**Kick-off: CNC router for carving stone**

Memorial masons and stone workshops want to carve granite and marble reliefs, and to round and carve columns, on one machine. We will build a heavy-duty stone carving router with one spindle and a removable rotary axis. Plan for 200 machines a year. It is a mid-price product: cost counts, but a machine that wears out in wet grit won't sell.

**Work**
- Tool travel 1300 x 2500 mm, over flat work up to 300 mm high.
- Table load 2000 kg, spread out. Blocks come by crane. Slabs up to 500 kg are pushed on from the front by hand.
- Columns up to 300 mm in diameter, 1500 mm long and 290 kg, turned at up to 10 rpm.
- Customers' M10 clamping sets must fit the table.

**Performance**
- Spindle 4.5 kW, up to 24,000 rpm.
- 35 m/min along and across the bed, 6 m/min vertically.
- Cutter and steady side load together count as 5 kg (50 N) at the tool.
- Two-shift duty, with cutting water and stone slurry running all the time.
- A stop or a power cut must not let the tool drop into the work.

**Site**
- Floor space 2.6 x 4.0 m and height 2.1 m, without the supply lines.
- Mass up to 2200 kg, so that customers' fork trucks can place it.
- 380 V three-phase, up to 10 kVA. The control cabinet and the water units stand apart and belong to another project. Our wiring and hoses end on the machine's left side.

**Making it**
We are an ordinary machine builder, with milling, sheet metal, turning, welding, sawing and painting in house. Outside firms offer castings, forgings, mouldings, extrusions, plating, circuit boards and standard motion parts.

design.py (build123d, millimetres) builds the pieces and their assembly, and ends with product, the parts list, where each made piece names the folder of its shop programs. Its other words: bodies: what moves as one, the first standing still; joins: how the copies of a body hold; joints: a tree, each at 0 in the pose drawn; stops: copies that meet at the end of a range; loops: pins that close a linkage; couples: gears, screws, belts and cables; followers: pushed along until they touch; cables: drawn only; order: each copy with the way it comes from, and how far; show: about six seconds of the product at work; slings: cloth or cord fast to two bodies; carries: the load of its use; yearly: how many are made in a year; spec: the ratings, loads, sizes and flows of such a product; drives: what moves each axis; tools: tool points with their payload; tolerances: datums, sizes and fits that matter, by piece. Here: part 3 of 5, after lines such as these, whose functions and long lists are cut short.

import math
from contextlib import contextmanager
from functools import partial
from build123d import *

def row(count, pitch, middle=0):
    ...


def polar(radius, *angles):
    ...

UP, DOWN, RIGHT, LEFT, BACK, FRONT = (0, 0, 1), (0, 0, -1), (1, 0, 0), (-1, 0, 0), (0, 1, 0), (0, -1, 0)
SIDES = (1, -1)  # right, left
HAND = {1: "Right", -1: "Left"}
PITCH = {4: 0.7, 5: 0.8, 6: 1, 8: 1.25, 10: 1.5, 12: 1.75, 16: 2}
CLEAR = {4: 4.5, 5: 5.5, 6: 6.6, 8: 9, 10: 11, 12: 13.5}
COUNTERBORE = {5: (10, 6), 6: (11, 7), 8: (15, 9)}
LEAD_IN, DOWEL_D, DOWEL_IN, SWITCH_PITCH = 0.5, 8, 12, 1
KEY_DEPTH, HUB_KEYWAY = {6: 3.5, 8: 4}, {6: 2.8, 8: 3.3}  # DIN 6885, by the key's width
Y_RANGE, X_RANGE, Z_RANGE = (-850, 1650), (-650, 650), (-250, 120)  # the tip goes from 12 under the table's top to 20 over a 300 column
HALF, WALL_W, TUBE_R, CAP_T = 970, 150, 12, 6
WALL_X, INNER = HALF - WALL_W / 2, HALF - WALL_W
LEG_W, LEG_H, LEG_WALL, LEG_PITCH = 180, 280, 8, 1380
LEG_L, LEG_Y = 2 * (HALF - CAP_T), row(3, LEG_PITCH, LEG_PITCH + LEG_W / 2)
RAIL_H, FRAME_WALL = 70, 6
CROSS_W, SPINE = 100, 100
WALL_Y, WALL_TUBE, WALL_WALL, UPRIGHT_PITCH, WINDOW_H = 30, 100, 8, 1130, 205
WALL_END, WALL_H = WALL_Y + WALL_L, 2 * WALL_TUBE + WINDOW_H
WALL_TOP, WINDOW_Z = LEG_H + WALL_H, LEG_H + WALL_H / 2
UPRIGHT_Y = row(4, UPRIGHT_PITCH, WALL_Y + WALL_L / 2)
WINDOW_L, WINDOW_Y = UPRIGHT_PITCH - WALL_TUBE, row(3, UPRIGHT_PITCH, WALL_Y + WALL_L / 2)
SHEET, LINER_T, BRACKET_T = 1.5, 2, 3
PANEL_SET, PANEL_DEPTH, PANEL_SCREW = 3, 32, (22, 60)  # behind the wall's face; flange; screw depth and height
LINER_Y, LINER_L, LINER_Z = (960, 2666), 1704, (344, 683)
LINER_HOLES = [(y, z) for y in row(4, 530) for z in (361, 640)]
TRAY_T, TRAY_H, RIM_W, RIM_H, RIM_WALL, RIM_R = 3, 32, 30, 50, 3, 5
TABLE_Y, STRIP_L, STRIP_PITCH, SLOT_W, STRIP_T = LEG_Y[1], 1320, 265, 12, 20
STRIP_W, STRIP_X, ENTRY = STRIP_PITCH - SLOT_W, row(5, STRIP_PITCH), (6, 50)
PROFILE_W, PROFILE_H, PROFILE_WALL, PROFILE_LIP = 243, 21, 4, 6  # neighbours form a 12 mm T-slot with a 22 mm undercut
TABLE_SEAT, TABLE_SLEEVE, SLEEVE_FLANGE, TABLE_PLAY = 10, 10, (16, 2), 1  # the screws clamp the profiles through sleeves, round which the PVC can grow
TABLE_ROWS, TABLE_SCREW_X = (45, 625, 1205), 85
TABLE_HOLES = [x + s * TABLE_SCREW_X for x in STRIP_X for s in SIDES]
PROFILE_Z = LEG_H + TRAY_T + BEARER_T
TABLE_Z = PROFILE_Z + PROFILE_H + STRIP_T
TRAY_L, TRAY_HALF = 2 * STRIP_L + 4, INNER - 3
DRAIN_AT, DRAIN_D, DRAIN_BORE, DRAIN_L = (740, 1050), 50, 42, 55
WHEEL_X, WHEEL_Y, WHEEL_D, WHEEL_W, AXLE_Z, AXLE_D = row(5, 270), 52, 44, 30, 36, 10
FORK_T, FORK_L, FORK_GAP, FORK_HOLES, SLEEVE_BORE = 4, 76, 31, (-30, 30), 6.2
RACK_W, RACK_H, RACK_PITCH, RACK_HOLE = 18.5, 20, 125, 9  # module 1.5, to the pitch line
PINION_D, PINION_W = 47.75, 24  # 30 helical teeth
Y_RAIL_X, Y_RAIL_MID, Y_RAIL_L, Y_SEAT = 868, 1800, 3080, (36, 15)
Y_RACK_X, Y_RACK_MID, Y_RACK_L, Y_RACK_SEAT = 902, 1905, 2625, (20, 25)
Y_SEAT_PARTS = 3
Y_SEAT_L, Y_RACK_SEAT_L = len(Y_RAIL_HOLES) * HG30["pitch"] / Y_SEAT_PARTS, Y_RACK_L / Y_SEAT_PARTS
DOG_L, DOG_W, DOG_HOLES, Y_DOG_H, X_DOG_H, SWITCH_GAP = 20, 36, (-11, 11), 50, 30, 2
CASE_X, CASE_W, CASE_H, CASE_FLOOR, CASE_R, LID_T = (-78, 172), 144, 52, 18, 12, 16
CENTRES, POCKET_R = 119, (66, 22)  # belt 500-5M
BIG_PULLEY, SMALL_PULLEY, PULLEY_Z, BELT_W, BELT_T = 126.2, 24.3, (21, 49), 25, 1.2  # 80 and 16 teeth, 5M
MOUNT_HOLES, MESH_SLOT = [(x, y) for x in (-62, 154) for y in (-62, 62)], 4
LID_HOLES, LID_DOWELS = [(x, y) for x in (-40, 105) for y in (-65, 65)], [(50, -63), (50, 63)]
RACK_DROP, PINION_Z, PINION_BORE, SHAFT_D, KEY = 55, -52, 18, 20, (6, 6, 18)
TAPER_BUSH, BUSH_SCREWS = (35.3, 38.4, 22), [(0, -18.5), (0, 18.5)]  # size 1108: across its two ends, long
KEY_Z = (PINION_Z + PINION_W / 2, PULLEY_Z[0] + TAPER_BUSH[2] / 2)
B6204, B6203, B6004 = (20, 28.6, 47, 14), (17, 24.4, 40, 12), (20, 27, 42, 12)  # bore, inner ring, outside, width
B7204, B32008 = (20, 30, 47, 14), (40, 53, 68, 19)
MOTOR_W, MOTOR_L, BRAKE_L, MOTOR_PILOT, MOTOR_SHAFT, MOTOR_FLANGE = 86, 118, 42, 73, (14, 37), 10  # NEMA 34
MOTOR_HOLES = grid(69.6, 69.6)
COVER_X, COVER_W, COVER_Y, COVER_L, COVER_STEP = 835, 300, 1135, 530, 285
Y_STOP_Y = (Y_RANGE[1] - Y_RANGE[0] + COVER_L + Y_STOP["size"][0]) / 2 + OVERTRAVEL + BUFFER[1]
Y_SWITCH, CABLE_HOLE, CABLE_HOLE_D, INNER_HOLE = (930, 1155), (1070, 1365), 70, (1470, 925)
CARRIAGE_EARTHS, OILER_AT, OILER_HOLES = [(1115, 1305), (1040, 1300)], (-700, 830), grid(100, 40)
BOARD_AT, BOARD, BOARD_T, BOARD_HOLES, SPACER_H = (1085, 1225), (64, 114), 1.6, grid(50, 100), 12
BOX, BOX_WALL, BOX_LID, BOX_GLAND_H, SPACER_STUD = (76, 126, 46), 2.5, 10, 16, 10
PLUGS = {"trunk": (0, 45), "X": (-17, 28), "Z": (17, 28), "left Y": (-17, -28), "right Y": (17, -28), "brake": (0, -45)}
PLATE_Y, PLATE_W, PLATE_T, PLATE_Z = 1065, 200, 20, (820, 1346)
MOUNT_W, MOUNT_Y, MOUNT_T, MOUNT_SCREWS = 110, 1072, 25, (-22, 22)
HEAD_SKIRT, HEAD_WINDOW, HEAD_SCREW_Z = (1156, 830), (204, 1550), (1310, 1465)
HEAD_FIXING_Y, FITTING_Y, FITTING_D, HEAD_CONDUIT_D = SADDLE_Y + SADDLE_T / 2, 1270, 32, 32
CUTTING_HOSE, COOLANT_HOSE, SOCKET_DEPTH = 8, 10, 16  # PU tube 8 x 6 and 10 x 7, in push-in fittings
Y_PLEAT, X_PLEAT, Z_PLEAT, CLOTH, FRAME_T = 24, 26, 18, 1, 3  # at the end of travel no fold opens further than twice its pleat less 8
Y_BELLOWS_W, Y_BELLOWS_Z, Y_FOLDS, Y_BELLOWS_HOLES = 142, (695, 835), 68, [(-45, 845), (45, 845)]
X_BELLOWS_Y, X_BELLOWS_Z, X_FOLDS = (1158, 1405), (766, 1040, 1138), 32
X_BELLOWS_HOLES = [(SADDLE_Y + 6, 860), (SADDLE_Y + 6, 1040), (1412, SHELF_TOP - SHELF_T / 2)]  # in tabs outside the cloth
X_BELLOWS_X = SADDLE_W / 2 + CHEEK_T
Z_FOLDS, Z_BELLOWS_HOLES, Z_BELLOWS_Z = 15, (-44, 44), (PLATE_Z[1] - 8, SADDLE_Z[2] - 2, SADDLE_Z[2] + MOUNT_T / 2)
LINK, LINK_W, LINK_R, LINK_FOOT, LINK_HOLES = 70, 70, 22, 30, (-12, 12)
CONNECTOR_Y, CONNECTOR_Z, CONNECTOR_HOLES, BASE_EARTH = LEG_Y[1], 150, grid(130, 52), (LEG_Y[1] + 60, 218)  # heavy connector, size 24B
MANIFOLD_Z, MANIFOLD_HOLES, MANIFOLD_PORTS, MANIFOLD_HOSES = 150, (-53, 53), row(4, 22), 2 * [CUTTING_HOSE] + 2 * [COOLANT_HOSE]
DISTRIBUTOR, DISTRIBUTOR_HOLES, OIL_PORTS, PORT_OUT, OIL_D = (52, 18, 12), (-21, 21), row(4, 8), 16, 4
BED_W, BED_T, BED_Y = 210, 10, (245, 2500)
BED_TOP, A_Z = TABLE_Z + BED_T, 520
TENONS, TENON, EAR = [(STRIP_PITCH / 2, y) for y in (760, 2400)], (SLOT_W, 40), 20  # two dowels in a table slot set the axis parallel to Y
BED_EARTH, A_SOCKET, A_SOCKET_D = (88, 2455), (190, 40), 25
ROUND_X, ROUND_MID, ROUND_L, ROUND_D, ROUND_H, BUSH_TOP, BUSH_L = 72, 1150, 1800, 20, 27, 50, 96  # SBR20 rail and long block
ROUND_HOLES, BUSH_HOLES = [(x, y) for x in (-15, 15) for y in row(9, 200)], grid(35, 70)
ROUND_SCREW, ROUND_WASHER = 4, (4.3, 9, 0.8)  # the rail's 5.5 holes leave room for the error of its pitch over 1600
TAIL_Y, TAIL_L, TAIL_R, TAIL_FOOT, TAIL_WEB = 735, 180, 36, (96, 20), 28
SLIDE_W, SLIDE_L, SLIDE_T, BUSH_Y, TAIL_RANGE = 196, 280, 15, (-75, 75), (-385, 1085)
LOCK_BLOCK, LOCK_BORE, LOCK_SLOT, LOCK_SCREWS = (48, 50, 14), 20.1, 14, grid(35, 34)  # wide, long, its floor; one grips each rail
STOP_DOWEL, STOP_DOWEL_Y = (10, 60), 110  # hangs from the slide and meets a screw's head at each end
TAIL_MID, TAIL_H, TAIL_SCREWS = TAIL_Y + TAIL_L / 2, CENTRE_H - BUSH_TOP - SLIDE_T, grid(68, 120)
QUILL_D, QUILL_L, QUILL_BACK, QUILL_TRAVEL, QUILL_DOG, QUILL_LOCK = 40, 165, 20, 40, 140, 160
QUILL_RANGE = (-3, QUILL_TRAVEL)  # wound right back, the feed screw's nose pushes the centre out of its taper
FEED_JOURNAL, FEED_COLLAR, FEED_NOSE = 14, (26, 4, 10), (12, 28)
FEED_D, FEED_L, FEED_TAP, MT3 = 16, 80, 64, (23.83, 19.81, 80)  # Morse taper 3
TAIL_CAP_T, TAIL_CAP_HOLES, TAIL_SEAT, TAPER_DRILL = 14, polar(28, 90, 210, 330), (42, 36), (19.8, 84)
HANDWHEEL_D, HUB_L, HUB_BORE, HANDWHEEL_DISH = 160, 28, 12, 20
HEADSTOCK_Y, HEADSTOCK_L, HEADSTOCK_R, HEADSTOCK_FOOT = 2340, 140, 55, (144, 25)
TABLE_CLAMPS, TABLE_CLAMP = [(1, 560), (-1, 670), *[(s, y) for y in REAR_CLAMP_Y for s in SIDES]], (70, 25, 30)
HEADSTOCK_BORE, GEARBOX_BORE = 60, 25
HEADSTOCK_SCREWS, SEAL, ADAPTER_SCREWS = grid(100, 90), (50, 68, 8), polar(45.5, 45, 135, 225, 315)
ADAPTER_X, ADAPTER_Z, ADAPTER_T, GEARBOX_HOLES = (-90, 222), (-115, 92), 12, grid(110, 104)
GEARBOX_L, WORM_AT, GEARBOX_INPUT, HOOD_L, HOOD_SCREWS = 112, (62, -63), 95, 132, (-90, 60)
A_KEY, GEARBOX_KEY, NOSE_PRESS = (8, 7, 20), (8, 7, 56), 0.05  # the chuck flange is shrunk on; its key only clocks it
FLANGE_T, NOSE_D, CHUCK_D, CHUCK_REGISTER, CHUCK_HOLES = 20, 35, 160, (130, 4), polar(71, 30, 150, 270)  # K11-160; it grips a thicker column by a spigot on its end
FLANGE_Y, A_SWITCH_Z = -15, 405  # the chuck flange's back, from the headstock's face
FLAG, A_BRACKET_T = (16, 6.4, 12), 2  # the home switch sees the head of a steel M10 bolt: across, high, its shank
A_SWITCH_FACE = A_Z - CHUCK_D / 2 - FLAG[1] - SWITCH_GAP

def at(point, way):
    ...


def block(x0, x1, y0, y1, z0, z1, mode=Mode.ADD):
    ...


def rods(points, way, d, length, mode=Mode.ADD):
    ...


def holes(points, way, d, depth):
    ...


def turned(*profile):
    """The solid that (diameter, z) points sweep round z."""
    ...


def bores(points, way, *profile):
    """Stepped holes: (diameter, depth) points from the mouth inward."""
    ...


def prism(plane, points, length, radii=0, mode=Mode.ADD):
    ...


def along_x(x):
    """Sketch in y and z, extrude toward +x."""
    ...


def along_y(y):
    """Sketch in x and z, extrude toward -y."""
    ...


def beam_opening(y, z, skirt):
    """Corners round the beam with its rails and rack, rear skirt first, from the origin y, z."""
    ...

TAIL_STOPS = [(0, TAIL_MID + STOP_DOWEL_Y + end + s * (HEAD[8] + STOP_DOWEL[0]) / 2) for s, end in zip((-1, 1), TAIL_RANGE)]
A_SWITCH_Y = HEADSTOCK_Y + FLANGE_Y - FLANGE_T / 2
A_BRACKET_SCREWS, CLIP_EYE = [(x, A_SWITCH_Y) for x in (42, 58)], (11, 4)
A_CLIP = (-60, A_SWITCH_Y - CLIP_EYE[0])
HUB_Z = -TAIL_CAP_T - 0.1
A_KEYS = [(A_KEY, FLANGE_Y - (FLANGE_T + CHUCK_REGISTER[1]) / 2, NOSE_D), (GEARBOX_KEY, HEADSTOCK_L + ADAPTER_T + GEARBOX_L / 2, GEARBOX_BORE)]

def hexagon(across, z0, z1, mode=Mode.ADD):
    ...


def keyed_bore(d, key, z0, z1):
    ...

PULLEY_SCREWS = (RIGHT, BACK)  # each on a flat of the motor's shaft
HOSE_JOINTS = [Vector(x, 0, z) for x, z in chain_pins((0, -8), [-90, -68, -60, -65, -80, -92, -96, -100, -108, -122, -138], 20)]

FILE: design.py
HOSE_TIP = Vector(30, 0, 0).rotate(Axis.Y, 150)


def make_nozzle_hose():
    """Ball-jointed hose from its threaded end at z = 0; the tool lies toward -x."""
    joints, tip = HOSE_JOINTS, HOSE_TIP
    with BuildPart() as hose:
        hexagon(17, -8, 0)
        rods([(0, 0, 0)], UP, 12, 11)
        for a, b in zip(joints, joints[1:]):
            with Locations(at(a, b - a)):
                add(turned((0, -1), (11, -1), (12, 7), (17, 13), (18, 19), (15, 25), (0, 25)))
        with Locations(at(joints[-1], tip)):
            add(turned((0, 0), (13, 0), (13, 10), (6, 30), (0, 30)))
        for a, b in zip([Vector(0, 0, 12), *joints], [*joints, joints[-1] + tip]):
            holes([a - (b - a).normalized()], b - a, 4, (b - a).length + 2)
    return hose.part


def make_conduit_fitting():
    socket = HEAD_CONDUIT_D + 1
    with BuildPart() as fitting:
        hexagon(41, 0, 8)
        add(turned((0, -12), (FITTING_D, -12), (FITTING_D, 8), (40, 8), (40, 24), (37, 28), (0, 28)))
        bores([(0, 0, 28)], DOWN, (socket, 0), (socket, 20), (28.4, 20), (28.4, 40))
    return fitting.part


def make_grommet(wall):
    d = CABLE_HOLE_D
    with BuildPart() as grommet:
        add(turned((d - 6, -3), (d + 2, -3), (d + 2, 0), (d, 0), (d, wall), (d + 8, wall), (d + 8, wall + 3), (d - 6, wall + 3)))
    return grommet.part


OIL_OUTLETS = [(-54, y, 55) for y in row(3, 16, 32)]


def make_oiler():
    """Hangs on a wall at y = 0; the pump's knob is on top."""
    with BuildPart() as oiler:
        prism(along_y(4), [(-57, -28), (57, -28), (57, 28), (-57, 28)], 4, 4)
        block(-40, 40, 4, 60, -30, 70)
        rods([(10, 32, 70)], UP, 40, 45)
        rods(OIL_OUTLETS, RIGHT, 10, 14)
        holes([(x, 0, z) for x, z in OILER_HOLES], BACK, CLEAR[4], 4)
    return oiler.part


def make_distributor():
    """Its foot is z = 0. Each port on its two sides takes the supply, a metering outlet or a plug."""
    l, w, h = DISTRIBUTOR
    with BuildPart() as body:
        block(-l / 2, l / 2, -w / 2, w / 2, 0, h)
        rods([(x, -PORT_OUT, h / 2) for x in OIL_PORTS], BACK, OIL_D + 3, 2 * PORT_OUT)
        holes([(x, 0, 0) for x in DISTRIBUTOR_HOLES], UP, CLEAR[4], h)
    return body.part


MANIFOLD_T, MANIFOLD_OUT, LUG_END = 24, 35, (11, 0, 16)


def make_manifold():
    """Four ways along y with a push-in fitting at each end; its foot is x = 0."""
    with BuildPart() as manifold:
        block(-MANIFOLD_T, 0, -15, 15, MANIFOLD_HOLES[0] - 8, MANIFOLD_HOLES[1] + 8)
        for z, d in zip(MANIFOLD_PORTS, MANIFOLD_HOSES):
            rods([(-MANIFOLD_T / 2, -MANIFOLD_OUT, z)], BACK, d + 7, 2 * MANIFOLD_OUT)
            for s in SIDES:
                bores([(-MANIFOLD_T / 2, s * MANIFOLD_OUT, z)], (0, -s, 0), (d, 0), (d, SOCKET_DEPTH), (d - 2, SOCKET_DEPTH), (d - 2, MANIFOLD_OUT))
        holes([(0, 0, z) for z in MANIFOLD_HOLES], LEFT, CLEAR[5], MANIFOLD_T)
    return manifold.part


def make_earth_lug():
    with BuildPart() as lug:
        rods([(0, 0, 0)], UP, 12, 1)
        block(0, LUG_END[0], -3, 3, 0, 1)
        rods([(LUG_END[0], 0, 0)], UP, 6, LUG_END[2])
        holes([(0, 0, 0)], UP, 6.4, 1)
    return lug.part


def make_cable_clip():
    y, z = CLIP_EYE
    with BuildPart() as clip:
        block(-5, 5, -6, y, 0, 2)
        rods([(-5, y, z)], RIGHT, 2 * z - 0.4, 10)
        holes([(-5, y, z)], RIGHT, 4.5, 10)
        holes([(0, 0, 0)], UP, CLEAR[5], 2)
    return clip.part


def make_connector():
    """The surface housing: its foot is z = 0, its cable outlet toward +x."""
    with BuildPart() as housing:
        block(-72, 72, -32, 32, 0, 5)
        block(-58, 58, -21, 21, 5, 50)
        rods([(58, 0, 28)], RIGHT, 40, 18)
        holes([(x, y, 0) for x, y in CONNECTOR_HOLES], UP, CLEAR[5], 5)
    return housing.part


def make_connector_plug():
    with BuildPart() as hood:
        block(-58, 58, -21, 21, 50, 96)
        fillet(hood.edges().group_by(Axis.Z)[-1], 5)
        rods([(-58, 0, 71)], LEFT, 40, 18)
    return hood.part


A_SOCKET_IN, A_PLUG_OUT = 14, 68


def make_rotary_socket():
    """The sheet's outer face is z = 0."""
    with BuildPart() as socket:
        add(turned((0, -A_SOCKET_IN), (A_SOCKET_D, -A_SOCKET_IN), (A_SOCKET_D, 0), (32, 0), (32, 3), (23, 3), (23, 21), (0, 21)))
    return socket.part


def make_rotary_plug():
    with BuildPart() as plug:
        add(turned((23, 3), (28, 3), (28, 26), (25, 28), (25, A_PLUG_OUT - 12), (20, A_PLUG_OUT), (0, A_PLUG_OUT), (0, 21), (23, 21)))
    return plug.part


def box_shell(z0, z1, open_at):
    with BuildSketch(Plane.XY.offset(z0)) as outside:
        RectangleRounded(*BOX[:2], 5)
    extrude(outside.sketch, amount=z1 - z0)
    with BuildSketch(Plane.XY.offset(z0 + open_at * BOX_WALL)) as inside:
        RectangleRounded(BOX[0] - 2 * BOX_WALL, BOX[1] - 2 * BOX_WALL, 5 - BOX_WALL)
    extrude(inside.sketch, amount=z1 - z0, mode=Mode.SUBTRACT)


def make_junction_box():
    with BuildPart() as box:
        box_shell(0, BOX[2] - BOX_LID, 1)
        holes([(x, y, 0) for x, y in BOARD_HOLES], UP, CLEAR[4], BOX_WALL)
    return box.part


def make_junction_box_lid():
    """With a gland over each of the board's plugs. Its seal and captive screws aren't drawn"""
    top = BOX[2]
    with BuildPart() as lid:
        box_shell(top - BOX_LID, top, -1)
        for name, (x, y) in PLUGS.items():
            d = 8 if name == "trunk" else 4.5
            rods([(x, y, top)], UP, d + 10, BOX_GLAND_H)
            holes([(x, y, top - BOX_WALL)], UP, d, BOX_WALL + BOX_GLAND_H)
    return lid.part


def make_cabinet_gland():
    with BuildPart() as gland:
        add(turned((0, 0), (48, 0), (48, 30), (52, 30), (52, 42), (44, 42), (44, 56), (0, 56)))
    return gland.part


# Bellows and drag chains


def pleats(section, length, folds, pleat):
    """Cloth folded along z; section(inset) gives its corners at that depth under the ridges."""
    ring = lambda inset, z: Wire.make_polygon([(*p, z) for p in section(inset) + section(inset + CLOTH)[::-1]])
    step = (length - 2 * FRAME_T) / (2 * folds)
    return Solid.make_loft([ring(pleat * (i % 2), FRAME_T + i * step) for i in range(2 * folds + 1)], ruled=True)


def framed_bellows(section, opening, tabs, screws, length, folds, pleat):
    """Each end frame is screwed on by tabs that stand outside the cloth."""
    with BuildPart() as bellows:
        add(pleats(section, length, folds, pleat))
        for z in (0, length - FRAME_T):
            prism(Plane.XY.offset(z), section(0) + opening, FRAME_T)
            for tab in tabs:
                block(*tab, z, z + FRAME_T)
            holes([(x, y, z) for x, y in screws], UP, CLEAR[5], FRAME_T)
    return bellows.part


def make_y_bellows(length):
    w, (low, top) = Y_BELLOWS_W / 2, Y_BELLOWS_Z
    section = lambda d: [(d - w, 0), (d - w, top - low - d), (w - d, top - low - d), (w - d, 0)]
    inside, high, screws = w - Y_PLEAT - CLOTH, 85, [(x, z - low) for x, z in Y_BELLOWS_HOLES]
    opening = [(inside, 0), (inside, high), (-inside, high), (-inside, 0)]
    return framed_bellows(section, opening, [(-w, w, top - low, screws[0][1] + 8)], screws, length, Y_FOLDS, Y_PLEAT)


def make_x_bellows():
    (y, back), (z, skirt, top) = X_BELLOWS_Y, X_BELLOWS_Z
    section = lambda d: [(d, 0), (d, top - z - d), (back - y - d, top - z - d), (back - y - d, skirt - z)]
    screws = [(u - y, v - z) for u, v in X_BELLOWS_HOLES]
    tabs = [(u - 6, u + 7, v - 8, v + 8) if u < 0 else (u - 7, u + 6, v - 8, v + 8) for u, v in screws]
    return framed_bellows(section, beam_opening(y, z, skirt), tabs, screws, COVER_X - X_BELLOWS_X, X_FOLDS, X_PLEAT)

def make_z_bellows():
    """Origin on the Z plate's top front edge."""
    w, (low, top, high), hang = PLATE_W / 2 - 1, [z - PLATE_Z[1] for z in Z_BELLOWS_Z], MOUNT_Y - PLATE_Y
    deep, flange = Z_PLEAT + 2 * CLOTH, HEAD_WINDOW[1] + 2 - PLATE_Z[1]
    zigzag = [(CLOTH + Z_PLEAT * (i % 2), 2 + i * (top - 6) / (2 * Z_FOLDS)) for i in range(2 * Z_FOLDS + 1)]
    with BuildPart() as bellows:
        prism(along_x(-w), zigzag + [(y + CLOTH, z) for y, z in zigzag[::-1]], 2 * w)
        prism(along_x(-w), [(-2, low - 6), (0, low - 6), (0, 0), (deep, 0), (deep, 2), (-2, 2)], 2 * w)
        prism(along_x(-w), [(0, top - 4), (deep, top - 4), (deep, top + 2), (hang, top + 2), (hang, flange), (hang - 2, flange), (hang - 2, top + 2), (0, top + 2)], 2 * w)
        holes([(x, -2, z) for x in Z_BELLOWS_HOLES for z in (low, high)], BACK, CLEAR[4], hang + 2)
    return bellows.part


def make_chain_link(end=False):
    """From the pin at x = 0 to the one at x = LINK. An end link has a foot in place of the two crossbars, with a comb to tie the cables to.

    The noses that stop it at straight and at 70 degrees aren't drawn"""
    w, r, middle = LINK_W / 2, LINK_R, LINK / 2
    with BuildPart() as link:
        for s in SIDES:
            rods([(0, s * (w - 8), 0)], (0, s, 0), 2 * r, 3.8)
            block(0, middle, s * (w - 8), s * (w - 4.2), -r, r)
            rods([(LINK, s * (w - 3.8), 0)], (0, s, 0), 2 * r, 3.8)
            block(middle, LINK, s * (w - 3.8), s * w, -r, r)
            block(middle - 9, middle + 9, s * (w - 8), s * w, -r, r)
        holes([(0, -w, 0)], BACK, 10, LINK_W)
        holes([(LINK, -w, 0)], BACK, 16.4, LINK_W)
        if end:
            block(middle - 7, middle + 7, -w, w, -LINK_FOOT, 1 - r)
            for y in row(5, 11):
                block(middle - 19, middle + 19, y - 2.5, y + 2.5, -3 - r, 1 - r)
            holes([(middle, y, 0) for y in LINK_HOLES], DOWN, CLEAR[5], LINK_FOOT)
        else:
            for s in SIDES:
                block(middle - 8, middle + 8, -w, w, s * (r - 4), s * r)
    return link.part


def make_chain_pin():
    with BuildPart() as pin:
        add(turned((0, -3.8), (10, -3.8), (10, 0), (16, 0), (16, 4.2), (14, 5), (0, 5)))
    return pin.part


# Rotary axis


def make_round_rail():
    """SBR20: a hardened shaft on its aluminium support, along y."""
    half = [(22.5, 0), (22.5, 5), (9, 5), (4, 19)]
    with BuildPart() as rail:
        prism(along_y(ROUND_L / 2), half + [(-x, z) for x, z in half[::-1]], ROUND_L)
        rods([(0, -ROUND_L / 2, ROUND_H)], BACK, ROUND_D, ROUND_L)
        holes([(x, y, 0) for x, y in ROUND_HOLES], UP, CLEAR[5], 5)
    return rail.part


def make_round_block():
    with BuildPart() as slider:
        block(-24, 24, -BUSH_L / 2, BUSH_L / 2, 11, BUSH_TOP)
        holes([(0, -BUSH_L / 2, ROUND_H)], BACK, ROUND_D + 0.06, BUSH_L)
        prism(along_y(BUSH_L / 2), [(-9, 11), (9, 11), (5, 20), (-5, 20)], BUSH_L, mode=Mode.SUBTRACT)
        holes([(x, y, BUSH_TOP) for x, y in BUSH_HOLES], DOWN, 6, 12)
    return slider.part


def make_clamp_lever():
    """The stud's tip is z = 0."""
    with BuildPart() as lever:
        add(turned((0, 0), (7, 0), (8, 0.5), (8, 35), (16, 35), (18, 55), (0, 55)))
        prism(along_y(4), [(0, 44), (58, 56), (58, 62), (0, 54)], 8)
    return lever.part


def make_handwheel():
    """Dished, with three spokes; the hub runs from z = 0 to -HUB_L."""
    rim, z = HANDWHEEL_D / 2 - 8, -HUB_L - HANDWHEEL_DISH
    with BuildPart() as wheel:
        with Locations((0, 0, z)):
            Torus(rim, 8)
        rods([(0, 0, 0)], DOWN, 30, HUB_L)
        for x, y in polar(1, 30, 150, 270):
            spoke = Plane(origin=(0, 0, 0), x_dir=(x, y, 0), z_dir=(y, -x, 0)).offset(-6)
            prism(spoke, [(8, 10 - HUB_L), (8, 1 - HUB_L), (rim, z - 3), (rim, z + 3)], 12)
        holes([(0, 0, 0)], DOWN, HUB_BORE, HUB_L)
        holes([(-15, 0, -10)], RIGHT, 4, 30)
    return wheel.part


def make_live_centre():
    mouth, root, taper = MT3
    slope = (mouth - root) / taper
    with BuildPart() as centre:
        add(turned((0, 4 - taper), (root + 4 * slope, 4 - taper), (mouth, 0), (mouth, 5), (50, 5), (50, 45), (40, 52), (25, 52), (25, 60), (0, 81.5)))
    return centre.part


def make_chuck():
    """Its back is z = 0. The jaws are drawn with the body"""
    with BuildPart() as chuck:
        add(turned((CHUCK_REGISTER[0], 0), (CHUCK_D, 0), (CHUCK_D, 63), (CHUCK_D - 4, 65), (45, 65), (45, 5), (CHUCK_REGISTER[0], 5)))
        for x, y in polar(1, 90, 210, 330):
            jaw = Plane(origin=(0, 0, 0), x_dir=(x, y, 0), z_dir=(y, -x, 0)).offset(-10)
            prism(jaw, [(24, 65), (86, 65), (86, 76), (66, 76), (66, 87), (46, 87), (46, 98), (24, 98)], 20)
            holes([(-x * CHUCK_D / 2, -y * CHUCK_D / 2, 40)], (x, y, 0), 20, 10)
        holes([(x, y, 0) for x, y in CHUCK_HOLES], UP, 8, 16)
    return chuck.part


def make_gearbox():
    """Size 63 worm gearbox with an output flange on y = 0; the motor stands on +x."""
    y, z = WORM_AT
    w = MOTOR_W / 2
    with BuildPart() as case:
        prism(along_y(12), [(-70, -66), (70, -66), (70, 66), (-70, 66)], 12, 10)
        rods([(0, 0, 0)], BACK, 100, GEARBOX_L)
        prism(along_y(GEARBOX_L - 6), [(-72, -102), (72, -102), (72, 72), (-72, 72)], GEARBOX_L - 24, 10)
        rods([(0, y, z)], RIGHT, 70, GEARBOX_INPUT)
        block(GEARBOX_INPUT - 14, GEARBOX_INPUT, y - w, y + w, z - w, z + w)
        bores([(0, 0, 0)], BACK, (40.1, 0), (40.1, y - 12.1), (101, y - 12.1), (101, y + 12.1), (40.1, y + 12.1), (40.1, GEARBOX_L))
        bores([(GEARBOX_INPUT, y, z)], LEFT, (MOTOR_PILOT, 0), (MOTOR_PILOT, 3), (26.1, 3), (26.1, 44.9), (32.4, 44.9), (32.4, 145.1))
        holes([(u, 0, v) for u, v in GEARBOX_HOLES], BACK, 8, 12)
        holes([(GEARBOX_INPUT, y + u, z + v) for u, v in MOTOR_HOLES], LEFT, 6, 14)
    return case.part


def make_worm_wheel():
    y, z = WORM_AT
    with BuildPart() as wheel:
        add(turned((0, 1), (40, 1), (40, y - 12), (100, y - 12), (100, y + 12), (40, y + 12), (40, GEARBOX_L), (0, GEARBOX_L)))
        with Locations((0, 0, y)):
            Torus(-z, 16.3, mode=Mode.SUBTRACT)
        keyed_bore(GEARBOX_BORE, A_KEY, 0, GEARBOX_L)
    return wheel.part


def make_worm():
    """Its hollow end takes the motor's flatted shaft; z = 0 is the motor's face."""
    with BuildPart() as worm:
        add(turned((0, -145), (32, -145), (32, -45), (26, -45), (26, -7), (14, -7), (14, -39), (0, -39)))
        block(6, 8, -5, 5, -39, -7)
    return worm.part


# Where each copy sits, on which body, and the order in which it goes in

places, bodies, joins, joints, couples, followers, loops, order = {}, {"base": []}, [], [], [], [], [], []
benches, lugs, distributors = [order], {}, {}
ORIGIN = Location()


def turn(frame, way):
    return [round(v, 4) for v in (Location((0, 0, 0), frame.orientation) * Pos(way)).position]


def spot(frame, point=(0, 0, 0)):
    return [round(v, 3) for v in (frame * Pos(point)).position]


def lay(piece, where, body="base"):
    """Adds copies of a piece, and gives their names."""
    known, where = places.setdefault(piece, []), where if isinstance(where, list) else [where]
    names = [f"{piece}-{len(known) + i + 1}" for i in range(len(where))]
    known += where
    bodies.setdefault(body, []).extend(names)
    return names


def step(names, way=UP, travel=400, **how):
    benches[-1].append({"put": list(names), **(how or {"from": list(way), "travel": travel})})
    return names


def put(piece, where, body="base", way=UP, travel=400, **how):
    return step(lay(piece, where, body), way, travel, **how)


def join(kind, these, those):
    """Each of these to the one copy in those, or to its partner there."""
    joins.extend([a, b, kind] for a, b in zip(these, those * len(these) if len(those) == 1 else those))


@contextmanager
def bench(name, way=UP, travel=400, **how):
    """What is put inside is built aside first, and goes in as one."""
    benches.append([])
    yield
    steps = benches.pop()
    benches[-1].append({"group": name, "steps": steps})
    step([f"@{name}"], way, travel, **how)


def screws(d, length, points, way, body="base", frame=ORIGIN, kind="Screw", room=8):
    """Screws that bear at the points, with their shanks along the way."""
    out = [-v for v in way]
    return put(f"{kind} M{d}x{length}", [frame * at(p, out) for p in points], body, turn(frame, out), length + room)


def buttons(d, length, points, way, body="base", frame=ORIGIN, room=8):
    return screws(d, length, points, way, body, frame, "Button screw", room)


def clinch(sheet, points, way, body="base", frame=ORIGIN):
    join("press", put("Clinch nut M5", [frame * at(p, way) for p in points], body, turn(frame, way), 10), sheet)


def earth(name, point, way, toward, body):
    """A lug on a screw of its own, on bare metal."""
    frame = Plane(point, x_dir=toward, z_dir=way).location
    put("Earth lug", frame, body, way, 30)
    buttons(6, 8, [(0, 0, 1)], DOWN, body, frame)
    lugs[name] = body, frame


def cable_clip(frame, body="base"):
    put("Cable clip", frame, body, turn(frame, UP), 20)
    buttons(5, 10, [(0, 0, 2)], DOWN, body, frame)


def distributor(name, point, way, along, body):
    frame = Plane(point, x_dir=along, z_dir=way).location
    put("Oil distributor", frame, body, way, 30)
    screws(4, 20, [(x, 0, DISTRIBUTOR[2]) for x in DISTRIBUTOR_HOLES], DOWN, body, frame)
    distributors[name] = body, frame


def shear_dowels(points, way, piece, body):
    """Pressed into the piece; the points are their leading ends."""
    join("press", put("Dowel 10x24", [at(p, way) for p in points], body, way, 80), piece)


def bearing(name, where, housing, body, inner_body, way, travel=120):
    outer, inner = lay(f"{name} outer ring", where, body), lay(f"{name} inner ring", where, inner_body)
    step(outer + inner, way, travel)
    if housing:
        join("press", outer, housing)
    return outer, inner


def hinge(name, on, point, axis, **more):
    joints.append({"name": name, "type": "hinge", "on": on, "moves": name, "at": list(point), "axis": list(axis), **more})


def slide(name, on, moves, point, axis, travel, **more):
    joints.append({"name": name, "type": "slide", "on": on, "moves": moves, "at": list(point), "axis": list(axis), "range": list(travel), **more})


def outward(side, x, y, z):
    """A frame on that side of the machine whose x points away from the middle."""
    return Pos(side * x, y, z) * Rot(0, 0, 90 - 90 * side)


def flipped(side, x, y, z):
    """A frame for a flat piece that is turned over for the left side."""
    return Pos(side * x, y, z) * Rot(0, 90 - 90 * side, 0)


def axial(y):
    """A frame on the rotary axis: z toward the back, y up."""
    return Plane((0, y, A_Z), x_dir=LEFT, z_dir=BACK).location


def y_stop_frame(side, end, z):
    return Pos(side * Y_RAIL_X, Y_RAIL_MID + end * Y_STOP_Y, z) * Rot(0, 0, -90 * end)


STANDING = Rot(90, 0, 0)  # y up, z toward the front


def weld_base():
    """Rail, rack and table seats are milled in one set-up after welding."""
    legs = [put(name, Pos(0, y, LEG_H / 2)) for name, y in zip(("Front leg", "Leg", "Leg"), LEG_Y)]
    caps, under_tray, bottoms = {(-1, LEG_Y[0]): "Manifold cap", (-1, CONNECTOR_Y): "Connector cap"}, [], []
    for leg, y in zip(legs, LEG_Y):
        for side in SIDES:
            where = Pos(side * (HALF - CAP_T / 2) - CAP_T / 2, y, LEG_H / 2) * Plane.YZ.location
            join("weld", put(caps.get((side, y), "Leg cap"), where, way=(side, 0, 0), travel=50), leg)
    for bay, sign in enumerate((-1, 1)):
        y = LEG_Y[bay] + LEG_PITCH / 2
        spine = put("Spine", Pos(0, y, LEG_H - RAIL_H - SPINE / 2))
        rails = put("Side rail", [Pos(s * WALL_X, y, LEG_H - RAIL_H / 2) for s in SIDES])
        members = put("Cross member", [Pos(0, TABLE_Y + sign * v, LEG_H - RAIL_H / 2) for v in TABLE_ROWS[1:]])
        for leg in legs[bay:bay + 2]:
            join("weld", spine + rails, leg)
        for carrier in spine + rails:
            join("weld", members, [carrier])
        under_tray.append(members + legs[1])
    for side in SIDES:
        bottom = put(f"{HAND[side]} bottom tube", Pos(side * WALL_X, WALL_Y, LEG_H + WALL_TUBE / 2))
        uprights = put(f"{HAND[side]} front upright", outward(side, WALL_X, UPRIGHT_Y[0], WINDOW_Z))
        uprights += put("Upright", [outward(side, WALL_X, y, WINDOW_Z) for y in UPRIGHT_Y[1:]])
        top = put(f"{HAND[side]} top tube", Pos(side * WALL_X, WALL_Y, WALL_TOP - WALL_TUBE / 2))
        ends = put("Wall end", [Pos(side * WALL_X, y, LEG_H) * STANDING for y in (WALL_Y, WALL_END + CAP_T)], travel=450)
        seats = put("Y stop seat", [y_stop_frame(side, s, WALL_TOP) for s in SIDES])
        for rail_y, rack_y in zip(row(Y_SEAT_PARTS, Y_SEAT_L, Y_RAIL_MID), row(Y_SEAT_PARTS, Y_RACK_SEAT_L, Y_RACK_MID)):
            seats += put("Y rail seat", Pos(side * Y_RAIL_X, rail_y, WALL_TOP) * Rot(0, 0, 90 * side))
            seats += put("Y rack seat", Pos(side * (Y_RACK_X + RACK_HOLE), rack_y, WALL_TOP) * Rot(0, 0, 90))
        join("weld", [leg[0] for leg in legs] + uprights + ends, bottom)
        join("weld", uprights + ends + seats, top)
        bottoms += bottom
    with bench("tray", travel=500):
        halves = [Pos(0, TABLE_Y, LEG_H) * Rot(0, 0, a) for a in (180, 0)]
        trays = put("Tray", halves[0]) + put("Tray", halves[1], way=BACK, travel=20)
        join("weld", trays[1:], trays[:1])
        join("weld", put("Drain", [half * Pos(*DRAIN_AT, -DRAIN_L) for half in halves], way=DOWN, travel=20), trays)
        for half, tray in zip(halves, trays):
            join("weld", put("Table bearer", [half * Pos(0, y, TRAY_T) for y in TABLE_ROWS], travel=50), [tray])
    for sign, leg, tray, carriers in zip((-1, 1), legs[::2], trays, under_tray):
        join("weld", carriers, [tray])
        rim = put("Rim", Pos(0, TABLE_Y + sign * (TRAY_L + RIM_W) / 2, LEG_H + RIM_H / 2), travel=450)
        join("weld", leg + bottoms + [tray], rim)


def fit_bed():
    for side in SIDES:
        frames = [outward(side, HALF - PANEL_SET, y, WINDOW_Z) for y in WINDOW_Y]
        put("Side panel", frames, way=(side, 0, 0), travel=60)
        for s in SIDES:
            points = [spot(f, (-PANEL_SCREW[0], side * s * (WINDOW_L / 2 - SHEET), z * PANEL_SCREW[1])) for f in frames for z in SIDES]
            buttons(5, 8, points, (0, s, 0))
    for side in SIDES:
        frames = [outward(side, INNER, y, LINER_Z[0]) for y in LINER_Y]
        put("Liner", frames, way=(-side, 0, 0), travel=30)
        buttons(5, 10, [spot(f, (-LINER_T, y, z - LINER_Z[0])) for f in frames for y, z in LINER_HOLES], (side, 0, 0))
    put("Table profile", [Pos(x, TABLE_Y, PROFILE_Z + PROFILE_H / 2) for x in STRIP_X], travel=450)
    put("Table strip", [Pos(x, TABLE_Y, TABLE_Z - STRIP_T) * Rot(0, 0, a) for x in STRIP_X for a in (180, 0)], travel=450)
    fixings = [(x, TABLE_Y + s * y) for x in TABLE_HOLES for y in TABLE_ROWS for s in SIDES]
    put("Table sleeve", [Pos(x, y, TABLE_Z - TABLE_SEAT) for x, y in fixings], travel=30)
    screws(6, 40, [(x, y, TABLE_Z - TABLE_SEAT + SLEEVE_FLANGE[1]) for x, y in fixings], DOWN)
    put("Wheel fork", [Pos(x, WHEEL_Y, LEG_H) for x in WHEEL_X], travel=100)
    buttons(6, 12, [(x, WHEEL_Y + y, LEG_H + FORK_T) for x in WHEEL_X for y in FORK_HOLES], DOWN)
    z, half = LEG_H + AXLE_Z, FORK_GAP / 2 + FORK_T
    for i, x in enumerate(WHEEL_X, 1):
        with bench(f"feed wheel {i}", travel=60):
            put("Wheel sleeve", at((x - FORK_GAP / 2, WHEEL_Y, z), RIGHT))
            put("Feed wheel", at((x - WHEEL_W / 2, WHEEL_Y, z), RIGHT), f"feed wheel {i}", RIGHT, 30)
        hinge(f"feed wheel {i}", "base", (x, WHEEL_Y, z), RIGHT)
    screws(6, 50, [(x + half, WHEEL_Y, z) for x in WHEEL_X], LEFT)
    put("Washer M6", [at((x - half, WHEEL_Y, z), LEFT) for x in WHEEL_X], way=LEFT, travel=15)
    put("Nut M6", [at((x - half - 1.6, WHEEL_Y, z), LEFT) for x in WHEEL_X], way=LEFT, travel=15)
    socket = Plane((-HALF, CONNECTOR_Y, CONNECTOR_Z), x_dir=BACK, z_dir=LEFT).location
    put("Base connector", socket, way=LEFT, travel=50)
    screws(5, 12, [(x, y, 5) for x, y in CONNECTOR_HOLES], DOWN, frame=socket)
    put("Connector plug", socket, way=LEFT, travel=50)
    put("Hose manifold", Pos(-HALF, LEG_Y[0], MANIFOLD_Z), way=LEFT, travel=50)
    screws(5, 30, [(-HALF - MANIFOLD_T, LEG_Y[0], MANIFOLD_Z + z) for z in MANIFOLD_HOLES], RIGHT)
    earth("base", (-HALF, *BASE_EARTH), LEFT, FRONT, "base")


def stepper(frame, body, rotor_body, name="Stepper motor"):
    motor, rotor = lay(name, frame, body), lay(f"{name} rotor", frame, rotor_body)
    step(motor + rotor, turn(frame, UP), 60)
    return motor, rotor


def motor_screws(frame, body):
    screws(6, 22, [(x, y, MOTOR_FLANGE) for x, y in MOTOR_HOLES], DOWN, body, frame)


def fit_tailstock(rails, end_screws):
    top, front, body = BED_TOP + BUSH_TOP, ROUND_MID - ROUND_L / 2, "tailstock"
    for piece, y in (("Round rail block", BUSH_Y[1]), ("Lock block", 0), ("Round rail block", BUSH_Y[0])):
        put(piece, [Pos(s * ROUND_X, TAIL_MID + y, BED_TOP) for s in SIDES], body, FRONT, TAIL_MID + y - front + BUSH_L)
    with bench("tailstock", travel=100):
        plate = put("Tailstock slide", Pos(0, TAIL_MID, top), body)
        dowel = put("Dowel 10x60", Pos(0, TAIL_MID + STOP_DOWEL_Y, BED_TOP + 2), body, travel=70)
        join("press", dowel, plate)
        put("Tailstock", Pos(0, TAIL_MID, A_Z) * STANDING, body)
        screws(8, 30, [(x, TAIL_MID + y, top) for x, y in TAIL_SCREWS], UP, body)
    fixings = [(x, c + y) for c in BUSH_Y for x, y in BUSH_HOLES] + LOCK_SCREWS
    screws(6, 25, [(s * ROUND_X + x, TAIL_MID + y, top + SLIDE_T) for s in SIDES for x, y in fixings], DOWN, body)
    levers = put("Clamp lever", [Pos(s * ROUND_X, TAIL_MID, BED_TOP + ROUND_H + ROUND_D / 2) * Rot(0, 0, 90) for s in SIDES], body, travel=45)
    end = axial(TAIL_Y)
    quill = put("Quill", end * Pos(0, 0, QUILL_BACK), "quill", BACK, TAIL_L)
    dog = put("Set screw M6x16", Pos(0, TAIL_Y + QUILL_DOG, A_Z + QUILL_D / 2 + 13.5), body, travel=30)
    feed = put("Feed screw", end, "handwheel", FRONT, FEED_L + FEED_NOSE[1] + 10)
    put("Tailstock cap", end, body, FRONT, 60)
    screws(5, 25, [(x, y, -TAIL_CAP_T) for x, y in TAIL_CAP_HOLES], UP, body, end)
    put("Handwheel", end * Pos(0, 0, HUB_Z), "handwheel", FRONT, 40)
    join("press", put("Dowel 4x30", at((-15, TAIL_Y + HUB_Z - 10, A_Z), RIGHT), "handwheel", RIGHT, 35), feed)
    centre = put("Live centre", end * Pos(0, 0, QUILL_BACK + QUILL_L), "centre", BACK, 90)
    put("Clamp lever", Plane(((QUILL_D - 0.04) / 2, TAIL_Y + QUILL_LOCK, A_Z), x_dir=BACK, z_dir=RIGHT).location, body, RIGHT, 45)
    slide("tailstock", "base", body, (0, TAIL_MID, BED_TOP + ROUND_H), BACK, TAIL_RANGE, after={"Z": Z_RANGE[1]}, holds_by=[levers[0], rails[0]])
    slide("quill", body, "quill", (0, TAIL_MID, A_Z), BACK, QUILL_RANGE)
    slide("centre", "quill", "centre", (0, TAIL_Y + QUILL_BACK + QUILL_L, A_Z), BACK, (0, MT3[2]), comes_out=True)  # it wedges in a self-holding taper
    hinge("handwheel", body, (0, TAIL_Y, A_Z), BACK, range=[-360 * v / PITCH[FEED_D] for v in QUILL_RANGE[::-1]])
    couples.append({"follows": "quill", "drive": "handwheel", "ratio": -PITCH[FEED_D] / 360, "between": quill + feed})
    followers.append({"joint": "centre", "between": centre + feed, "pushed": True})
    stops = [{"joint": "tailstock", "at": v, "between": [*dowel, screw]} for v, screw in zip(TAIL_RANGE, end_screws)]
    return stops + [{"joint": "quill", "at": v, "between": quill + dog} for v in QUILL_RANGE] + [{"joint": "centre", "at": 0, "between": centre + quill}]


A_SOCKET_AT = at((A_SOCKET[0], HEADSTOCK_Y + HEADSTOCK_L + HOOD_L, A_Z + A_SOCKET[1]), BACK)


def fit_headstock():
    face, body, back = axial(HEADSTOCK_Y), "rotary", HEADSTOCK_Y + HEADSTOCK_L
    housing = put("Headstock", Pos(0, HEADSTOCK_Y + HEADSTOCK_L / 2, A_Z) * STANDING)
    screws(8, 25, [(x, HEADSTOCK_Y + HEADSTOCK_L / 2 + y, TABLE_Z) for x, y in HEADSTOCK_SCREWS], UP, kind="Countersunk screw")
    races = bearing("Taper bearing", face * Pos(0, 0, SEAL[2] + 2), housing, "base", body, FRONT)[1]
    join("press", put("Lip seal", face, way=FRONT, travel=30), housing)
    spindle = put("Work spindle", face, body, FRONT, 300)
    races += bearing("Taper bearing", face * Pos(0, 0, HEADSTOCK_L - B32008[3]), housing, "base", body, BACK, 160)[1]
    join("press", races, spindle)
    put("Locknut M40", face * Pos(0, 0, HEADSTOCK_L), body, BACK, 130)
    for key, z, d in A_KEYS:
        put("Key {}x{}x{}".format(*key), face * Plane((d / 2 - KEY_DEPTH[8], 0, z), x_dir=UP, z_dir=RIGHT).location, body, LEFT, 30)
    put("Gearbox plate", Pos(0, back, A_Z), way=BACK, travel=130)
    screws(6, 16, [(x, back + ADAPTER_T - COUNTERBORE[6][1], A_Z + z) for x, z in ADAPTER_SCREWS], FRONT)
    box = Pos(0, back + ADAPTER_T, A_Z)
    motor_face = box * Plane((GEARBOX_INPUT, *WORM_AT), x_dir=DOWN, z_dir=RIGHT).location
    wheel, worm = lay("Worm wheel", axial(back + ADAPTER_T), body), lay("Worm", motor_face, "rotary motor")
    step(lay("Worm gearbox", box) + wheel + worm, BACK, 130)  # it takes its centre from the spindle, and is screwed fast where it sits
    for side in SIDES:
        screws(8, 22, [(x, back, A_Z + z) for x, z in GEARBOX_HOLES if x * side > 0], BACK)
    motor, rotor = stepper(motor_face, "base", "rotary motor")
    motor_screws(motor_face, "base")
    bracket = Pos(0, A_SWITCH_Y, BED_TOP)
    with bench("rotary home switch", FRONT, 100):
        put("Switch bracket", bracket)
        put("Home switch", at((0, A_SWITCH_Y, A_SWITCH_FACE), DOWN), travel=70)
        put("Switch nut", Pos(0, A_SWITCH_Y, A_SWITCH_Z), travel=40)
        put("Switch nut", at((0, A_SWITCH_Y, A_SWITCH_Z - A_BRACKET_T), DOWN), way=DOWN, travel=35)
    buttons(5, 10, [(x, y, BED_TOP + A_BRACKET_T) for x, y in A_BRACKET_SCREWS], DOWN)
    cable_clip(Pos(*A_CLIP, BED_TOP))
    nose = Plane((0, HEADSTOCK_Y + FLANGE_Y, A_Z), x_dir=LEFT, z_dir=FRONT).location
    with bench("chuck", FRONT, 60):
        join("press", put("Chuck flange", nose, body), spindle)
        put("Chuck", nose * Pos(0, 0, FLANGE_T), body, FRONT, 30)
        screws(8, 35, [(x, y, 0) for x, y in CHUCK_HOLES], UP, body, nose)
        screws(10, FLAG[2], [(0, CHUCK_D / 2, FLANGE_T / 2)], FRONT, body, nose, "Hexagon bolt")
    earth("rotary", (*BED_EARTH, BED_TOP), UP, BACK, "base")
    with bench("motor hood", travel=230):
        put("Motor hood", Pos(0, back, A_Z))
        put("Rotary socket", A_SOCKET_AT, way=BACK, travel=20)
        put("Socket nut", A_SOCKET_AT * at((0, 0, -SHEET), DOWN), way=FRONT, travel=20)
    for x, way in ((ADAPTER_X[0] - SHEET, RIGHT), (ADAPTER_X[1] + SHEET, LEFT)):
        buttons(5, 10, [(x, back + ADAPTER_T / 2, A_Z + z) for z in HOOD_SCREWS], way)
    hinge("rotary", "base", (0, HEADSTOCK_Y, A_Z), BACK)
    hinge("rotary motor", "base", spot(motor_face), RIGHT)
    couples.append({"follows": "rotary motor", "drive": "rotary", "ratio": 80, "between": worm + wheel, "unit": True})
    return motor + rotor


def fit_rotary():
    for side, y in sorted(TABLE_CLAMPS, key=lambda c: abs(c[1] - TABLE_Y)):
        entry = TABLE_Y + math.copysign(STRIP_L - ENTRY[1] / 2 + 5, y - TABLE_Y)
        put("T-bolt", Pos(side * STRIP_PITCH / 2, y, TABLE_Z - STRIP_T - PROFILE_LIP), path=[[0, entry - y, 0], [0, 0, 100]])
    with bench("rotary unit", travel=450):
        bed = put("Rotary bed", Pos(0, sum(BED_Y) / 2, TABLE_Z))
        join("press", put("Dowel 12x40", [Pos(x, y, BED_TOP - TENON[1]) for x, y in TENONS], travel=50), bed)
        rails = put("Round rail", [Pos(s * ROUND_X, ROUND_MID, BED_TOP) for s in SIDES])
        fixings = [Vector(s * ROUND_X + x, ROUND_MID + y, BED_TOP + 5) for s in SIDES for x, y in ROUND_HOLES]
        put("Washer M4", [Pos(p) for p in fixings], travel=40)
        screws(ROUND_SCREW, 12, [p + (0, 0, ROUND_WASHER[2]) for p in fixings], DOWN)
        stops = fit_tailstock(rails, screws(8, 8, [(x, y, BED_TOP) for x, y in TAIL_STOPS], DOWN))
        drive = fit_headstock()
    frames = [outward(side, STRIP_PITCH / 2, y, TABLE_Z) for side, y in TABLE_CLAMPS]
    put("Table clamp", frames, travel=50)
    put("Washer M10", [f * Pos(0, 0, TABLE_CLAMP[2]) for f in frames], travel=30)
    put("Nut M10", [f * Pos(0, 0, TABLE_CLAMP[2] + 2) for f in frames], travel=30)
    put("Rotary plug", A_SOCKET_AT, way=BACK, travel=30)
    return drive, stops


def rail_screws(size, frames, holes_at, length, body="base"):
    z = size["h"] - size["seat"][1]
    screws(size["screw"], length, [spot(f, (x, 0, z)) for f in frames for x in holes_at], turn(frames[0], DOWN), body)


def rack(piece, frame, holes_at, body="base"):
    name = put(piece, frame, body)
    screws(6, 25, [(x, RACK_HOLE, RACK_H - COUNTERBORE[6][1]) for x in holes_at], DOWN, body, frame)
    return name


def end_stop(piece, stop, frame, body="base"):
    (l, _, h), up = stop["size"], turn(frame, UP)
    name = put(piece, frame, body, up, 100)
    screws(8, stop["screw"], [(x, y, h - stop["sunk"]) for x, y in stop["holes"]], DOWN, body, frame)
    shear_dowels([spot(frame, (*stop["dowel"], -stop["dowel_in"]))], up, name, body)
    put("Buffer", frame * at((l / 2, 0, stop["buffer"]), RIGHT), body, turn(frame, RIGHT), 25)


def home_dog(piece, height, frame, body="base"):
    put(piece, frame, body, travel=100)
    screws(5, height, [(0, y, height - COUNTERBORE[5][1]) for y in DOG_HOLES], DOWN, body, frame)


def reducer(name, frame, body, axis, sign, racks):
    """A belt reducer with its motor and pinion, set into the rack."""
    shaft, spin, up, down = f"{name} pinion", f"{name} motor", turn(frame, UP), turn(frame, DOWN)
    key = lambda z, d: put("Key 6x6x18", frame * Plane((d / 2 - KEY_DEPTH[6], 0, z), x_dir=UP, z_dir=RIGHT).location, shaft, turn(frame, RIGHT), 20)
    top, motor_face = CASE_H + LID_T, frame * Pos(CENTRES, 0, CASE_H + LID_T)
    with bench(f"{name} drive", up, 250):
        housing = put("Reducer housing", frame, body)
        races = bearing("Bearing 6204", frame * Pos(0, 0, CASE_FLOOR - B6204[3]), housing, body, shaft, up)[1]
        with bench(f"{name} shaft", up, 130):
            axle = put("Pinion shaft", frame, shaft)
            key(KEY_Z[1], SHAFT_D)
            big, bush = [lay(piece, frame * Pos(0, 0, PULLEY_Z[0]), shaft) for piece in ("Pulley 80T", "Taper bush")]
            step(big + bush, up, 60)
            screws(6, 12, [(x, y, PULLEY_Z[0] + TAPER_BUSH[2]) for x, y in BUSH_SCREWS], DOWN, shaft, frame, "Set screw")
            races += bearing("Bearing 6203", frame * Pos(0, 0, CASE_H), None, body, shaft, up, 30)[1]
        join("clamp", bush, axle)
        join("press", races, axle)
        belt = put("Belt", frame * Pos(0, 0, PULLEY_Z[0] + 1.5), body, in_place="wound")  # an endless belt, laid in slack over the big pulley
        join("press", put("Dowel 8x24", [frame * Pos(x, y, CASE_H - DOWEL_IN) for x, y in LID_DOWELS], body, up, 40), housing)
        put("Shim ring", frame * Pos(0, 0, CASE_H + B6203[3]), body, up, 10)
        put("Reducer lid", frame * Pos(0, 0, CASE_H), body, up, 40)
        screws(5, 25, [(x, y, top) for x, y in LID_HOLES], DOWN, body, frame)
        with bench(f"{name} stepper", up, 80):
            motor, rotor = stepper(motor_face, body, spin)
            small = put("Pulley 16T", frame * Pos(CENTRES, 0, PULLEY_Z[0]), spin, down, 50)
            for way in map(Vector, PULLEY_SCREWS):
                screws(6, 8, [way * (MOTOR_SHAFT[0] / 2 + 7) + (CENTRES, 0, PULLEY_Z[1] + 6)], -way, spin, frame, "Set screw")
        put("Washer M5", [motor_face * Pos(x, y, MOTOR_FLANGE) for x, y in MOTOR_HOLES], body, up, MOTOR_L)
        screws(5, 20, [(x, y, MOTOR_FLANGE + 1) for x, y in MOTOR_HOLES], DOWN, body, motor_face)
        key(KEY_Z[0], PINION_BORE)
        pinion = put("Pinion", frame * Pos(0, 0, PINION_Z), shaft, down, 40)
        put("Pinion washer", frame * Pos(0, 0, PINION_Z - 3), shaft, down, 20)
        buttons(6, 16, [(0, 0, PINION_Z - 3)], UP, shaft, frame)
    put("Washer M8", [frame * Pos(x, y, top) for x, y in MOUNT_HOLES], body, up, 20)
    screws(8, 85, [(x, y, top + 1.6) for x, y in MOUNT_HOLES], DOWN, body, frame)
    hinge(shaft, body, spot(frame), up)
    hinge(spin, body, spot(motor_face), up)
    couples.append({"follows": shaft, "drive": axis, "ratio": sign * 360 / (math.pi * PINION_D), "between": pinion + racks, "unit": True})
    couples.append({"follows": spin, "drive": shaft, "between": small + big, "belt": belt[0]})
    return motor + rotor


def home_switch(face, nut, way, body):
    """Screwed into a tapped hole and locked; the way leads from its sensing face to its cable."""
    put("Home switch", at(face, way), body, way, 60)
    put("Switch nut", at(Vector(face) + Vector(way) * nut, way), body, way, 45)
